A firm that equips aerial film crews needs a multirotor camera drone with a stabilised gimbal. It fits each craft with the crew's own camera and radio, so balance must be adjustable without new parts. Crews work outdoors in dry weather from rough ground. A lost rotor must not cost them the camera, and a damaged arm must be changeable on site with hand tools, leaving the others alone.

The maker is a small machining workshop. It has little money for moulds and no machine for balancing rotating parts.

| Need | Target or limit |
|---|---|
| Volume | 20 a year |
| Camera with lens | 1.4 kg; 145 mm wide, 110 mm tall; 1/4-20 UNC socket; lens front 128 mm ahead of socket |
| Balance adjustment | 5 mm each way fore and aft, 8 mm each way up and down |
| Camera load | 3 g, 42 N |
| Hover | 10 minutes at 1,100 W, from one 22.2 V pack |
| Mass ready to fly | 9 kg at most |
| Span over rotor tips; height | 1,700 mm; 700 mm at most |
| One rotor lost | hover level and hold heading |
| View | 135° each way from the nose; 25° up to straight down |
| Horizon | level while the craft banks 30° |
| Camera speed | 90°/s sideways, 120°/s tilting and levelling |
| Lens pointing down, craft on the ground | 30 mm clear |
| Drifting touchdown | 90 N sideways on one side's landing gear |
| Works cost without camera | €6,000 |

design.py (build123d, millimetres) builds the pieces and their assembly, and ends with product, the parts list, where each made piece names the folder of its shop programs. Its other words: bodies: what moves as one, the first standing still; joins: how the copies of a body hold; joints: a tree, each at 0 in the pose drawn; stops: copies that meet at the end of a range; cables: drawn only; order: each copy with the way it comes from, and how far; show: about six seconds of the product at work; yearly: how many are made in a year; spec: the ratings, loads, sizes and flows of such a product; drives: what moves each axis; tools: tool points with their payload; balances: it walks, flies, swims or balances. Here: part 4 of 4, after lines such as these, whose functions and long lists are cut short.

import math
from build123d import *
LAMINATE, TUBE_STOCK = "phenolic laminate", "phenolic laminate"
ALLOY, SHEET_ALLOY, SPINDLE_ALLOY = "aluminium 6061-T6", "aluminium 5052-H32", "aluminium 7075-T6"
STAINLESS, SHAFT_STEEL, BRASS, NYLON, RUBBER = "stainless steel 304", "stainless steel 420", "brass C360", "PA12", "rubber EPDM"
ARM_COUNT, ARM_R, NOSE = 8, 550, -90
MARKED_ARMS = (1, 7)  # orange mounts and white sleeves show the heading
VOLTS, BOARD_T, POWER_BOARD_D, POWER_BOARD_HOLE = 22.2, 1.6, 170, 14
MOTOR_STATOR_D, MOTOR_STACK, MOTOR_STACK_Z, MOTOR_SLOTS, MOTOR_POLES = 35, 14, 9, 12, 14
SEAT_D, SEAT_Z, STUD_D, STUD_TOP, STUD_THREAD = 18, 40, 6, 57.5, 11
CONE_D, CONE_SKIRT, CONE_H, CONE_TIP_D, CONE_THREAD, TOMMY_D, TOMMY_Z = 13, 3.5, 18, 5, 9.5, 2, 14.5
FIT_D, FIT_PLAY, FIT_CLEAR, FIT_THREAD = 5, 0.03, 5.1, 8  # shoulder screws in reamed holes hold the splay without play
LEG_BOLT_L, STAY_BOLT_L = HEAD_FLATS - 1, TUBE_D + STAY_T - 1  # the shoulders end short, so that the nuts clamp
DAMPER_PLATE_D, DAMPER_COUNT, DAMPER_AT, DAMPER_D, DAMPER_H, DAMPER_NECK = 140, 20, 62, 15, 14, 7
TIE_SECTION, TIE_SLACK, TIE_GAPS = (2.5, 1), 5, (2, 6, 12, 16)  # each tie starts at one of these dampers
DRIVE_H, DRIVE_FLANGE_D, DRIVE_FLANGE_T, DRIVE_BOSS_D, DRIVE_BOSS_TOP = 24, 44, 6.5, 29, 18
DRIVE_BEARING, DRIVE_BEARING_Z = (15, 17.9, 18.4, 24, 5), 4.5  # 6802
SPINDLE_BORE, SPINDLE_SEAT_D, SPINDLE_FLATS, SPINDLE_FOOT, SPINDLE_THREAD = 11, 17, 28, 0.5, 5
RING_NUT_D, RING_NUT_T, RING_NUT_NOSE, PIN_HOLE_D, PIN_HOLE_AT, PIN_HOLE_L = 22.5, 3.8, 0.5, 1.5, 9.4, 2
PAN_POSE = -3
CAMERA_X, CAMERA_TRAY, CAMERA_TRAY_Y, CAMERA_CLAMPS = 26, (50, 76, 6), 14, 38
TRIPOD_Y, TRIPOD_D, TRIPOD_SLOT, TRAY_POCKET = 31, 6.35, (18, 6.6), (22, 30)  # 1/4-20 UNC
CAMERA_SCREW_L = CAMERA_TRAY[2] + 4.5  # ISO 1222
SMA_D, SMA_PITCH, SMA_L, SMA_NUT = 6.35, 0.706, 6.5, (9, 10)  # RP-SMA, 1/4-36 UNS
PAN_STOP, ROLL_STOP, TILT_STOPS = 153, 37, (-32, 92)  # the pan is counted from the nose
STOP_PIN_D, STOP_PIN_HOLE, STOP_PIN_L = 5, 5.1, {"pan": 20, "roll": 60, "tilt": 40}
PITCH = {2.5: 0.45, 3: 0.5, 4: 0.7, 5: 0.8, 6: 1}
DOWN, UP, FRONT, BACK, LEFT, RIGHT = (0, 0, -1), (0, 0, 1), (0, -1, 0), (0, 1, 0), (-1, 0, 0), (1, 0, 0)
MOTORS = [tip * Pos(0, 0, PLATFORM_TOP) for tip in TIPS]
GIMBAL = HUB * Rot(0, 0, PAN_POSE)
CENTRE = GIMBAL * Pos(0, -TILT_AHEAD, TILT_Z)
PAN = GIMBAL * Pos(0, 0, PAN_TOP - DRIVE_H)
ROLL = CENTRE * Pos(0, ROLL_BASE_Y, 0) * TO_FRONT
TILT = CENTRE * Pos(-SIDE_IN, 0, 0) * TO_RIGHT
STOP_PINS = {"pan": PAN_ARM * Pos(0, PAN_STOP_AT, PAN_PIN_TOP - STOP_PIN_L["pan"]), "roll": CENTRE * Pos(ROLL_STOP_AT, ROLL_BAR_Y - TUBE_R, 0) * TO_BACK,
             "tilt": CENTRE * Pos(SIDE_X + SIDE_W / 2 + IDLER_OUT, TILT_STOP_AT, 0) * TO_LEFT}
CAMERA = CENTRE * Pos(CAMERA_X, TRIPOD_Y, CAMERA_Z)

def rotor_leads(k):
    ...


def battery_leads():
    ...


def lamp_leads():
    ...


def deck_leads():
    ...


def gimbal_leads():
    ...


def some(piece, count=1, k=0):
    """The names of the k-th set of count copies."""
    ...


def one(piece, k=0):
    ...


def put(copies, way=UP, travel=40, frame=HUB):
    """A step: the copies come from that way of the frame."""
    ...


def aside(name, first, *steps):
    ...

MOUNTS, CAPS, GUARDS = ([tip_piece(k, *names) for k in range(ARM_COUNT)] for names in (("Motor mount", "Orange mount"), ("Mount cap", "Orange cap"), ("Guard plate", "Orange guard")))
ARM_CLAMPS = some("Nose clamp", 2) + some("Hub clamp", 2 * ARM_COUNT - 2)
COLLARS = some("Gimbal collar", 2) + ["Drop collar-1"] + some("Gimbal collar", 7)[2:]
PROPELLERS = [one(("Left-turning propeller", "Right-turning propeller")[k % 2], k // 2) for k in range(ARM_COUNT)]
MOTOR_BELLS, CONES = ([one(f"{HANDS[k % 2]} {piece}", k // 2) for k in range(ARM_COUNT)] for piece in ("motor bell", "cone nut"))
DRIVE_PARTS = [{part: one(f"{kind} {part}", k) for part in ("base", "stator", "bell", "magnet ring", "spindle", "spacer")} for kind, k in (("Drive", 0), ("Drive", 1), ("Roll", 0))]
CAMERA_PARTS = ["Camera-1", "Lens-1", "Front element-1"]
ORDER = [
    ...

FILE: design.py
    aside("gimbal", "Lower damper plate-1", put("Pan stop-1", DOWN, 15), put(some("Stop screw", 2), UP, 15), put("Home magnet-1", DOWN, 10),
          put("@pan drive", DOWN, 20), put(some("Pan screw", 4), UP, 15), put(some("Damper", DAMPER_COUNT), UP, 10), put("@pan arm", DOWN, 25),
          put(some("Gimbal bolt", 4, 0), DOWN, 40), put("Roll stop plate-1", UP, 15, ROLL), put("@roll frame", UP, 20, ROLL),
          put("Radio plate-1", DOWN, 15, ROLL), put(some("Radio bolt", 4), DOWN, 40, ROLL),
          put("Video transmitter-1", BACK, 20, GIMBAL), put("Rod aerial-1", DOWN, 15)),
    put("@gimbal", DOWN, 10), {"put": some("Safety tie", len(TIE_GAPS)), "in_place": "tied"}, put("Gimbal plug-1", LEFT, 20),
    put(CAMERA_PARTS, FRONT, 120, CENTRE), put("Camera screw-1", DOWN, 15), put("Shutter trigger-1", FRONT, 40, CENTRE),
    put("Battery-1"), {"put": some("Battery strap", 2), "in_place": "tied"}, put("Balance plug-1", RIGHT, 20),
    put(PROPELLERS, UP, 20), put(CONES, UP, 15), put("Battery plug-1", LEFT, 20)]  # no rotor is live while its propeller goes on


# ---------------------------------------------------------------- product

def made(folder, material, finish):
    return {"folder": folder, "material": material, "finish": finish}


def unit(name, finish, material, grams, **more):
    return {"bought": name, "finish": finish, "material": material, "grams": grams, **more}


def standard(name, finish="blackened steel"):
    return {"bought": name, "finish": finish}


def point(place, x=0, y=0, z=0):
    return [round(v, 3) for v in (place * Pos(x, y, z)).position]


def axis(place):
    return put([], UP, frame=place)["from"]


def thread(male, d, pitch, start, end):
    return {"male": male, "d": d, "pitch": pitch, "from": start, "to": end}


def joined(how, firsts, seconds):
    return [[a, b, how] for a, b in zip(firsts, seconds)]


CARBON, BRIGHT, DARK_NYLON = "#242426 plastic", "aluminium", "#1f1f21 plastic"
BLACK_ALLOY, DARK_ALLOY, ORANGE, GOLD = (f"{colour} anodised aluminium" for colour in ("#1b1b1d", "#2b2a2c", "#e8701a", "#d9a520"))
DSLR = "full-frame DSLR camera with 35 mm lens and its own battery"
PIECES = {
    "Bottom plate": made("bottom_plate", LAMINATE, CARBON), "Top plate": made("top_plate", LAMINATE, CARBON), "Gear deck": made("gear_deck", LAMINATE, CARBON),
    "Battery tray": made("battery_tray", LAMINATE, CARBON), "Controller plate": made("controller_plate", LAMINATE, CARBON), "Radio plate": made("radio_plate", LAMINATE, CARBON),
    "Upper damper plate": made("upper_damper_plate", LAMINATE, CARBON), "Lower damper plate": made("lower_damper_plate", LAMINATE, CARBON),
    "Drive cheek": made("drive_cheek", LAMINATE, CARBON), "Idler cheek": made("idler_cheek", LAMINATE, CARBON), "Roll stop plate": made("roll_stop_plate", LAMINATE, CARBON),
    **{name: made(name.lower().replace(" ", "_"), TUBE_STOCK, CARBON) for name in ("Arm tube", "Pan tube", "Drop tube", "Roll bar", "Side tube", "Cradle tube", "Mast")},
    "Skid": made("skid", ALLOY, BRIGHT),
    "Nose clamp": made("hub_clamp", ALLOY, GOLD), "Hub clamp": made("hub_clamp", ALLOY, BLACK_ALLOY),
    "Gear collar": made("pinned_collar", ALLOY, BLACK_ALLOY), "Drop collar": made("pinned_collar", ALLOY, BLACK_ALLOY), "Gimbal collar": made("collar", ALLOY, BLACK_ALLOY),
    "Motor mount": made("motor_mount", ALLOY, BLACK_ALLOY), "Orange mount": made("motor_mount", ALLOY, ORANGE),
    "Mount cap": made("mount_cap", ALLOY, BLACK_ALLOY), "Orange cap": made("mount_cap", ALLOY, ORANGE),
    "Guard plate": made("guard_plate", SHEET_ALLOY, BLACK_ALLOY), "Orange guard": made("guard_plate", SHEET_ALLOY, ORANGE),
    "Motor base": made("motor_base", ALLOY, BLACK_ALLOY),
    **{name: {**made(folder, ALLOY, DARK_ALLOY), "threads": [thread(True, STUD_D, 1, [0, 0, STUD_TOP], [0, 0, STUD_TOP - STUD_THREAD])]}
       for name, folder in (("Right-hand motor bell", "motor_bell_right"), ("Left-hand motor bell", "motor_bell_left"))},
    "Motor shaft": made("motor_shaft", SHAFT_STEEL, "stainless steel"),
    **{name: {**made(folder, ALLOY, finish), "threads": [thread(False, STUD_D, 1, [0, 0, 0], [0, 0, CONE_THREAD])]}
       for name, folder, finish in (("Right-hand cone nut", "cone_nut_right", BRIGHT), ("Left-hand cone nut", "cone_nut_left", DARK_ALLOY))},
    **{name: made(name.lower().replace(" ", "_"), ALLOY, BLACK_ALLOY) for name in ("Board spacer", "Standoff", "GPS seat", "Cross tube", "Leg tube", "Drive bell", "Roll bell", "Cradle insert", "Camera tray",
                                                                                  "Mast foot", "Leg head", "Cross core")},
    **{name: made(name.lower().replace(" ", "_"), ALLOY, BRIGHT) for name in ("Drive base", "Roll base", "Tilt cage", "Axle bush")},
    **{name: {**made(name.lower().replace(" ", "_"), SPINDLE_ALLOY, BRIGHT), "threads": [thread(True, DRIVE_BEARING[0], 1, [0, 0, SPINDLE_FOOT], [0, 0, SPINDLE_FOOT + SPINDLE_THREAD])]}
       for name in ("Drive spindle", "Roll spindle")},
    "Drive spacer": made("drive_spacer", BRASS, "brass"), "Roll spacer": made("roll_spacer", BRASS, "brass"),
    "Ring nut": {**made("ring_nut", BRASS, "brass"), "threads": [thread(False, DRIVE_BEARING[0], 1, [0, 0, 0], [0, 0, RING_NUT_T])]},
    "Leg bracket": made("leg_bracket", SPINDLE_ALLOY, BLACK_ALLOY), "Tilt axle": made("tilt_axle", SPINDLE_ALLOY, BRIGHT), "Stay": made("stay", STAINLESS, "stainless steel"),
    **{name: made(name.lower().replace(" ", "_"), NYLON, DARK_NYLON) for name in ("Aerial holder", "Tee", "Elbow", "Corner", "Idler block", "Tube plug", "Side plug",
                                                                                 "Crush plug", "Side crush plug", "Pan stop", "Pan post")},
    "Ball foot": made("ball_foot", RUBBER, "#2a2725 rubber"), "Skid bumper": made("skid_bumper", RUBBER, "#55565a rubber"), "Battery pad": made("battery_pad", "foam", "black rubber"),
    "Stop buffer": made("stop_buffer", RUBBER, "black rubber"),
    "Power board": made("power_board", "FR4", "black plastic"), "Gimbal board": made("gimbal_board", "FR4", "black plastic"),

    # Screws that end in aluminium take medium thread locker, as do the ring nuts; it is not drawn
    "Hub bolt": standard("ISO4762 M3x25", "stainless steel"), "Gear bolt": standard("ISO4762 M3x45"), "Bracket screw": standard("ISO7380 M4x35"),
    **{name: standard("ISO10511 M3", "zinc steel") for name in ("Deck nut", "Gear nut", "Tee nut", "Skid nut", "Elbow nut", "Corner nut")},
    **{name: standard("ISO7380 M3x8") for name in ("Hub screw", "Motor screw", "Top plate screw", "Tray screw", "Pan screw")},
    **{name: standard("ISO7380 M3x10") for name in ("Tilt screw", "Cradle screw")}, **{name: standard("ISO7380 M3x22") for name in ("Cap screw", "Skid bolt")},
    **{name: standard("ISO7380 M3x35") for name in ("Tee bolt", "Elbow bolt", "Gimbal bolt", "Corner bolt", "Cage bolt")},
    # The shoulder screws are too hard to be electroplated; zinc flake keeps them bright and takes no hydrogen in
    **{name: unit(f"shoulder screw {FIT_D} x {length}, M4, grade 12.9, zinc flake ISO 10683, 5 um", "zinc flake steel", "steel", grams,
                  threads=[thread(True, 4, PITCH[4], [0, 0, -length], [0, 0, -length - FIT_THREAD])])
       for name, length, grams in (("Stay bolt", STAY_BOLT_L, 7), ("Leg bolt", LEG_BOLT_L, 5.5))},
    **{name: standard("ISO10511 M4", "zinc steel") for name in ("Leg nut", "Stay nut")},
    "Deck bolt": standard("ISO7380 M3x30"), "Guard screw": standard("ISO7380 M2.5x6"), "Radio bolt": standard("ISO4762 M3x40"), "Axle nut": standard("ISO7040 M5", "zinc steel"),
    **{name: standard("TAPPING 2.9x9.5") for name in ("Holder screw", "Board screw", "Stop screw")}, "Grub screw": standard("ISO4026 M3x6"), "Motor clip": standard("DIN6799 3.2"),
    "Hub peg": standard("ISO2338 3x4", "steel"), "Mount peg": standard("ISO2338 3x4", "steel"), "Gear pin": standard("ISO2338 3x30", "steel"), "Drop pin": standard("ISO2338 3x30", "steel"),
    **{f"{name.capitalize()} stop pin": standard(f"ISO2338 {STOP_PIN_D}x{length}", "steel") for name, length in STOP_PIN_L.items()}, "Home magnet": standard("MAGNET 6x3", "steel"),
    **{f"{kind} bearing {ring} ring": standard(name, "steel") for kind, name in (("Motor", "BEARING 685"), ("Drive", "BEARING 6802")) for ring in ("outer", "inner")},
    "Idler bearing outer ring": unit("flanged ball bearing F688ZZ 8 x 16 x 5", "steel", "steel", 3), "Idler bearing inner ring": unit("flanged ball bearing F688ZZ 8 x 16 x 5", "steel", "steel", 1.4),
    # The wave washers are drawn flat, at their fitted height
    "Motor spring": unit("wave washer 5.1 x 7, free height 1.6, 10 N at 1", "steel", "steel", 0.05), "Drive spring": unit("wave washer 20 x 23.8, free height 1.6, 40 N at 0.6", "steel", "steel", 0.3),
    "Axle shim": unit("shim washer 8 x 10 x 2", "brass", "brass", 0.4),  # a stack, picked to suit the cradle
    "Camera screw": unit("camera screw 1/4-20 UNC x 10.5", "stainless steel", "steel", 5, threads=[thread(True, TRIPOD_D, 1.27, [0, 0, 0], [0, 0, -CAMERA_SCREW_L])]),

    **{f"{kind} {part}": unit(name, finish, "steel", grams) for kind, name, masses in (
        ("Motor", "frameless brushless motor 3514, 12 slots, 14 magnets, 400 rpm/V, 22.2 V 25 A", (72, 40)),
        ("Drive", "frameless brushless gimbal motor 5207, 24 slots, 22 magnets, 22.2 V 1.2 A", (78, 29)),
        ("Roll", "frameless brushless gimbal motor 6810, 24 slots, 22 magnets, 22.2 V 1.5 A", (185, 52)))
       for part, finish, grams in zip(("stator", "magnet ring"), ("copper", "steel"), masses)},
    "Left-turning propeller": unit("beech propeller 14 x 4.8, anticlockwise", "#5a4630 paint", "beech", 20),
    "Right-turning propeller": unit("beech propeller 14 x 4.8, clockwise", "#5a4630 paint", "beech", 20),
    "Speed controller": unit("brushless speed controller 40 A 22.2 V with heat sink", "black plastic", "plastic", 26),
    "Battery": unit("lithium-polymer battery pack 6S 22.2 V 10 Ah 15C, 30C burst, with protection and thermistor", "#d8ab5c plastic", "plastic", 1250),
    "Battery plug": unit("two-pole anti-spark plug and socket with 8 mm bullets, 200 A", "#2a1a1c plastic", "plastic", 30), "Gimbal plug": unit("XT60 plug and socket, 60 A", "#e0b020 plastic", "plastic", 7),
    "Rotor plug": unit("XT60PW board socket and XT60 plug, 60 A", "black plastic", "plastic", 7), "Supply plug": unit("Micro-Fit 3.0 two-way board socket and plug, 8.5 A", "black plastic", "plastic", 1.5),
    "Battery strap": unit("hook-and-loop strap 20 x 300 with buckle", "black fabric", "fabric", 6), "Shutter strap": unit("hook-and-loop strap 16 x 150", "#34343e fabric", "fabric", 3),
    "Flight controller": unit("flight controller with inertial unit and barometer, 5 V 1.5 W", "black plastic", "plastic", 42),
    "Receiver": unit("2.4 GHz radio receiver, 5 V 0.4 W", "light grey plastic", "plastic", 14), "Whip aerial": unit("2.4 GHz whip aerial in its tube", "#d02a30 plastic", "plastic", 2),
    "GPS": unit("GPS and compass module, 5 V 0.3 W", "#24262a plastic", "plastic", 21),
    "Head lamp": unit("twin white LED lamp with resistor, 5 V 0.2 W", "white plastic", "plastic", 2), "Side lamp": unit("amber LED lamp with resistor, 5 V 0.1 W", "#e8b820 plastic", "plastic", 1.5),
    "Shutter unit": unit("radio shutter release, 5 V 0.2 W", "black plastic", "plastic", 22), "Shutter trigger": unit("infrared shutter trigger, 5 V 0.1 W", "#c8b030 plastic", "plastic", 3),
    "Video transmitter": unit("5.8 GHz video transmitter, 22.2 V 4 W", "black plastic", "plastic", 24, threads=[thread(True, SMA_D, SMA_PITCH, [0, 0, 0], [0, 0, -SMA_L])]),
    "Rod aerial": unit("5.8 GHz rod aerial", "black plastic", "plastic", 9, threads=[thread(False, SMA_D, SMA_PITCH, [0, 0, 0], [0, 0, SMA_L + 0.5])]),
    "Tilt sensor": unit("inertial sensor module MPU-6050 in a saddle case, 3.3 V 0.02 W", "black plastic", "plastic", 4),
    "Home switch": unit("Hall switch module, 3.3 V 0.01 W", "black plastic", "plastic", 0.6),
    "Cable clamp": unit("slit two-hole strain-relief grommet 12 x 2", "black rubber", "rubber", 0.6), "Way grommet": unit("slit rubber grommet 7 x 9.5 x 2", "black rubber", "rubber", 0.3),
    "Way liner": unit("slit rubber grommet 9.6 x 11 x 1", "black rubber", "rubber", 0.1),
    "Safety tie": unit("nylon cable tie 2.5 x 100, 80 N", "white plastic", "plastic", 0.3), "Mast tie": unit("nylon cable tie 2.5 x 100, 80 N", "black plastic", "plastic", 0.2),
    "Shutter plug": unit("two-way plug and socket, 3 A", "#a02024 plastic", "plastic", 0.6), "Balance plug": unit("JST XH seven-way plug of the pack's balance lead", "white plastic", "plastic", 0.5),
    "Arm sleeve": unit("heat-shrink sleeve 25 x 175", "white plastic", "plastic", 4),
    "Damper": unit("silicone damping ball 15 x 14, 70 Shore A, 500 g at 3 mm of stretch", "#222224 rubber", "silicone", 2.1), "Isolator": unit("silicone damping ball 9 x 7", "#222224 rubber", "silicone", 0.4),
    "Camera": unit(DSLR, "#232325 plastic", "plastic", 950, threads=[thread(False, TRIPOD_D, 1.27, [0, 0, 0], [0, 0, 7])]),
    "Lens": unit(DSLR, "#1c1c1e plastic", "plastic", 410), "Front element": unit(DSLR, "#0c0d12 paint", "glass", 40)}


def turning(k):
    parts = DRIVE_PARTS[k]
    return [parts["bell"], parts["magnet ring"], parts["spindle"], parts["spacer"], one("Ring nut", k), *some("Drive bearing inner ring", 2, k)]


def standing(k):
    return [DRIVE_PARTS[k]["base"], DRIVE_PARTS[k]["stator"], one("Drive spring", k), *some("Drive bearing outer ring", 2, k)]


ROTORS = range(ARM_COUNT)
BODIES = {
    "frame": ["Bottom plate-1", *turning(0)],
    **{f"rotor {k + 1}": [MOTOR_BELLS[k], *(one(piece, k) for piece in ("Motor magnet ring", "Motor shaft", "Motor spring", "Motor clip", "Grub screw")),
                          *some("Motor bearing inner ring", 2, k), PROPELLERS[k], CONES[k]] for k in ROTORS},
    "pan": [*standing(0), *standing(2), *COLLARS[:4], *some("Gimbal bolt", 4), *some("Radio bolt", 4), "Pan tube-1", "Elbow-1", *some("Elbow bolt", 2), *some("Elbow nut", 2), "Drop tube-1",
            "Gimbal board-1", *some("Board screw", 4), "Radio plate-1", "Video transmitter-1", "Rod aerial-1", "Gimbal plug-1", *some("Tube plug", 2), *some("Crush plug", 2, 1),
            "Drop pin-1", *some("Way liner", 4), "Pan post-1", "Home switch-1", "Pan stop pin-1", "Stop buffer-1", "Roll stop plate-1"],
    "roll": [*turning(2), *standing(1), *COLLARS[4:6], *some("Gimbal bolt", 4, 1), "Roll bar-1", *some("Tube plug", 2, 1), *some("Corner", 2), *some("Corner bolt", 4),
             *some("Corner nut", 4), *some("Crush plug", 2, 2), *some("Side crush plug", 2), *some("Side tube", 2),
             "Side plug-1", "Tilt cage-1", *some("Cage bolt", 4), "Idler block-1", "Tilt axle-1", "Idler bearing inner ring-1", "Axle shim-1", "Axle nut-1", "Axle bush-1",
             *some("Way liner", 7)[4:], "Roll stop pin-1", "Tilt stop pin-1", "Stop buffer-2", "Stop buffer-3"],
    "tilt": [*turning(1), "Drive cheek-1", "Idler cheek-1", "Idler bearing outer ring-1", *some("Tilt screw", 4), "Cradle tube-1", *some("Cradle insert", 2), *some("Cradle screw", 4),
             *COLLARS[6:], *some("Gimbal bolt", 4, 2), "Camera tray-1", "Tilt sensor-1", *CAMERA_PARTS, "Camera screw-1", "Shutter trigger-1"]}

ARM_TUBES, PLUGGED_TUBES = some("Arm tube", ARM_COUNT), ["Pan tube-1", "Drop tube-1", "Roll bar-1", "Roll bar-1"]
STOP_PIN_NAMES = [f"{name.capitalize()} stop pin-1" for name in STOP_PINS]
BEARING_SEATS = [(one("Motor bearing {} ring", k), one("Motor base", k // 2), one("Motor shaft", k // 2)) for k in range(2 * ARM_COUNT)] + [
    (one("Drive bearing {} ring", k), DRIVE_PARTS[k // 2]["base"], DRIVE_PARTS[k // 2]["spindle"]) for k in range(6)]
JOINS = [
    *joined("clamp", ARM_CLAMPS, [tube for tube in ARM_TUBES for _ in range(2)]), *joined("clamp", MOUNTS + CAPS, ARM_TUBES * 2),
    *joined("clamp", some("Gear collar", 2), ["Cross tube-1"] * 2), ["Tilt cage-1", "Side tube-1", "clamp"],
    *joined("clamp", COLLARS, [tube for tube in ("Pan tube-1", "Drop tube-1", "Roll bar-1", "Cradle tube-1") for _ in range(2)]),
    *joined("press", some("Hub peg", ARM_COUNT), ARM_CLAMPS[0::2]), *joined("press", some("Mount peg", ARM_COUNT), MOUNTS),
    *joined("press", some("Gear pin", 2), some("Gear collar", 2)), ["Drop pin-1", "Drop collar-1", "press"], *joined("press", some("Motor shaft", ARM_COUNT), MOTOR_BELLS),
    *joined("press", some("Stop buffer", 3), STOP_PIN_NAMES), *joined("solder", some("Rotor plug", ARM_COUNT) + ["Supply plug-1"], ["Power board-1"] * (ARM_COUNT + 1)),
    *joined("press", some("Ball foot", 4) + some("Skid bumper", 4), [one("Skid", k // 2 % 2) for k in range(8)]),
    # The inner rings are a light push fit, and clip or ring nut holds them along the shaft
    *[[ring.format("inner"), shaft, "press"] for ring, _, shaft in BEARING_SEATS],
    # The sleeves are shrunk on with hot air
    *joined("crimp", some("Arm sleeve", 2), [ARM_TUBES[k] for k in MARKED_ARMS]),
    *joined("snap", some("Motor clip", ARM_COUNT), some("Motor shaft", ARM_COUNT)), ["Cable clamp-1", "Upper damper plate-1", "snap"],
    *joined("snap", some("Way grommet", 4), ["Bottom plate-1"] * 2 + ["Top plate-1"] * 2),
    *joined("snap", some("Way liner", 7), ["Pan tube-1"] * 2 + ["Drop tube-1"] * 2 + ["Roll bar-1"] * 3),
    # The rubber balls are buttoned in; the gimbal sinks 0.9 on them at rest and 2.6 at 3 g, within the ties' slack.
    *[[damper, plate, "snap"] for damper in some("Damper", DAMPER_COUNT) for plate in ("Upper damper plate-1", "Lower damper plate-1")],
    *[[isolator, plate, "snap"] for isolator in some("Isolator", 4) for plate in ("Top plate-1", "Controller plate-1")],
    *[[one("Safety tie", i), one("Damper", k + j), "linked"] for i, k in enumerate(TIE_GAPS) for j in range(2)],
    *[[strap, piece, "tie"] for strap in some("Battery strap", 2) for piece in ("Battery-1", "Battery tray-1")],
    ["Shutter strap-1", "Shutter unit-1", "tie"], ["Shutter strap-1", "Cross tube-1", "tie"], ["Mast tie-1", "Mast-1", "tie"],
    # Retaining compound, which lets go at 200 degrees C
    *[[ring.format("outer"), seat, "glue"] for ring, seat, _ in BEARING_SEATS],
    *joined("glue", some("Motor stator", ARM_COUNT), some("Motor base", ARM_COUNT)), *joined("glue", some("Motor magnet ring", ARM_COUNT), MOTOR_BELLS),
    *[[parts[a], parts[b], "glue"] for parts in DRIVE_PARTS for a, b in (("stator", "base"), ("magnet ring", "bell"), ("spindle", "bell"))],
    # Epoxy. It fills the printed sockets, so that they have no play; their bolts line the tubes up while it cures
    *joined("glue", ["Elbow-1"] * 2 + some("Corner", 2) * 2, ["Pan tube-1", "Drop tube-1", "Roll bar-1", "Roll bar-1", *some("Side tube", 2)]),
    *joined("glue", some("Tee", 2) + some("Leg bracket", 2), some("Leg tube", 2) + ["Cross tube-1"] * 2),
    *joined("glue", ["Idler block-1", "Axle bush-1", "Pan post-1"], ["Side tube-2", "Side tube-2", "Pan tube-1"]),
    *joined("glue", STOP_PIN_NAMES, ["Pan post-1", "Roll bar-1", "Side tube-2"]), ["Home magnet-1", "Lower damper plate-1", "glue"], ["Home switch-1", "Pan post-1", "glue"],
    *joined("glue", some("Leg head", 2) + some("Cross core", 2), some("Leg tube", 2) + ["Cross tube-1"] * 2),
    *joined("glue", some("Crush plug", 6), some("Leg tube", 2) + PLUGGED_TUBES), *joined("glue", some("Side crush plug", 2), some("Side tube", 2)),
    *joined("glue", some("Cradle insert", 2) + some("Whip aerial", 2), ["Cradle tube-1"] * 2 + ["Aerial holder-1"] * 2),
    ["Mast-1", "Mast foot-1", "glue"], ["GPS seat-1", "Mast-1", "glue"], ["Idler bearing outer ring-1", "Idler cheek-1", "glue"],
    # A dab of silicone, which peels
    *joined("glue", some("Tube plug", 4), PLUGGED_TUBES), ["Side plug-1", "Side tube-1", "glue"],
    # Double-sided tape, which peels and is not drawn
    *[[piece, "Bottom plate-1", "glue"] for piece in some("Speed controller", ARM_COUNT) + some("Head lamp", 3) + some("Side lamp", 2)],
    *[[a, b, "glue"] for a, b in (("Battery pad-1", "Battery tray-1"), ("Flight controller-1", "Controller plate-1"), ("Receiver-1", "Top plate-1"), ("GPS-1", "GPS seat-1"),
                                  ("Tilt sensor-1", "Cradle tube-1"), ("Video transmitter-1", "Radio plate-1"), ("Shutter trigger-1", "Camera-1"))]]


def spin(turns):
    return {f"rotor {k + 1}": 360 * turns * (-1) ** k for k in ROTORS}


RANGES = {"pan": [s * PAN_STOP - PAN_POSE for s in (-1, 1)], "roll": [-ROLL_STOP, ROLL_STOP], "tilt": list(TILT_STOPS)}
product = {
    "name": "Octocopter camera drone with three-axis gimbal",
    "yearly": 20,
    "pieces": PIECES,
    "bodies": BODIES,
    "joins": JOINS,
    "joints": [
        *[{"name": f"rotor {k + 1}", "type": "hinge", "on": "frame", "moves": f"rotor {k + 1}", "at": point(MOTORS[k], z=MOTOR_STACK), "axis": UP} for k in ROTORS],
        {"name": "pan", "type": "hinge", "on": "frame", "moves": "pan", "at": point(PAN, z=DRIVE_H / 2), "axis": UP, "range": RANGES["pan"]},
        {"name": "roll", "type": "hinge", "on": "pan", "moves": "roll", "at": point(ROLL, z=DRIVE_H / 2), "axis": axis(ROLL), "range": RANGES["roll"]},
        {"name": "tilt", "type": "hinge", "on": "roll", "moves": "tilt", "at": point(TILT, z=DRIVE_H / 2), "axis": axis(TILT), "range": RANGES["tilt"]}],
    "stops": [{"joint": joint, "at": end, "between": [buffer, other]}
              for (joint, ends), buffer, other in zip(RANGES.items(), some("Stop buffer", 3), ("Pan stop-1", "Roll stop plate-1", "Idler cheek-1")) for end in ends],
    "drives": [
        *[{"joint": f"rotor {k + 1}", "by": [one("Motor stator", k), one("Motor magnet ring", k)], "rated": 0.3, "peak": 0.5, "speed": 46800} for k in ROTORS],
        *[{"joint": joint, "by": [parts["stator"], parts["magnet ring"]], "rated": rated, "peak": peak, "speed": speed}
          for parts, (joint, rated, peak, speed) in zip(DRIVE_PARTS, (("pan", 0.24, 0.4, 90), ("tilt", 0.24, 0.4, 120), ("roll", 0.55, 0.9, 120)))]],
    "tools": [{"on": "Camera tray-1", "at": point(CENTRE, CAMERA_X - 12, 0, 6), "payload_kg": 1.4}],
    "balances": True,
    # Battery rail, 22.2 V: 50 A in hover, 140 A at full throttle, 175 A while the rotors speed up. Pack with its own protection, 200 A battery plug
    # (the hard disconnect), 8 AWG leads, power board. A divider on the board tells the flight controller the pack's voltage, for landing in time.
    # The 8 AWG leads are soldered to the board on the bench; their bullets pass the hub's ways, and are then pushed into the plug's housing.
    #   Rotors 1 to 8: each has a 30 A fuse and a rotor plug under the board, two 16 AWG leads, a 40 A speed controller, and a throttle lead from the flight controller.
    #   Three 18 AWG phases run inside each arm; the bullet plugs at their ends are not drawn
    #   Gimbal, 4 A behind a 5 A fuse: supply plug (it passes the pan spindle), 18 AWG pair, gimbal plug (for a bench pack), gimbal board.
    #   Its three DRV8313 bridges (2.5 A) feed pan, roll and tilt by three leads each.
    #   Video transmitter, 0.2 A: two-core lead from the gimbal board; its video lead runs to the camera through the roll spindle.
    # Avionics rail, 5 V, 0.5 A of 2 A, from its own fused converter: the flight controller, which feeds GPS and receiver. Through a diode the lamp rail stands in for it.
    # Lamp rail, 5 V, 0.25 A of 2 A, from a second fused converter: five lamps and the shutter unit, each on a plug. A short here leaves the avionics rail up.
    # 3.3 V rail, 0.2 A, from the gimbal board's converter: its processor, the home switch, and the tilt sensor by a four-core lead through the roll spindle.
    # The receiver disarms the rotors, and steers the gimbal by a lead through the pan spindle. There are no brakes.
    # At power-up the pan seeks its home switch, turning back at a stop; it counts from there, anew at each pass, and keeps within 150 degrees of the nose.
    # Signal leads have several cores in one sheath and a plug at each end, 9 across at most on the end that is threaded; each is drawn as one plain cable
    "cables": [*[cable for k in ROTORS for cable in rotor_leads(k)], *battery_leads(), *lamp_leads(), *deck_leads(), *gimbal_leads()],
    "order": ORDER,
    "show": [
        {"move": {**spin(3), "tilt": 60}, "seconds": 1.2, "steady": True},
        {"move": {**spin(7), "pan": 80, "tilt": 20}, "seconds": 1.4, "steady": True},
        {"move": {**spin(12), "pan": -80, "roll": 20, "tilt": -20}, "seconds": 1.8, "steady": True},
        {"move": {**spin(15), "pan": -30, "roll": -20, "tilt": 0}, "seconds": 1, "steady": True},
        {"move": {**spin(17), "pan": 0, "roll": 0}, "seconds": 0.8, "steady": True}],
    "spec": {"grams": 9000, "volts": VOLTS, "watts": 1100, "run_hours": 0.17, "size": [None, None, 605],
             "loads": [{"on": MOUNTS[0], "newtons": 21, "way": UP, "at": point(MOTORS[0])},  # one rotor's full thrust
                       {"on": "Camera tray-1", "newtons": 42, "way": DOWN, "at": point(CAMERA)}]},  # the camera at 3 g
}
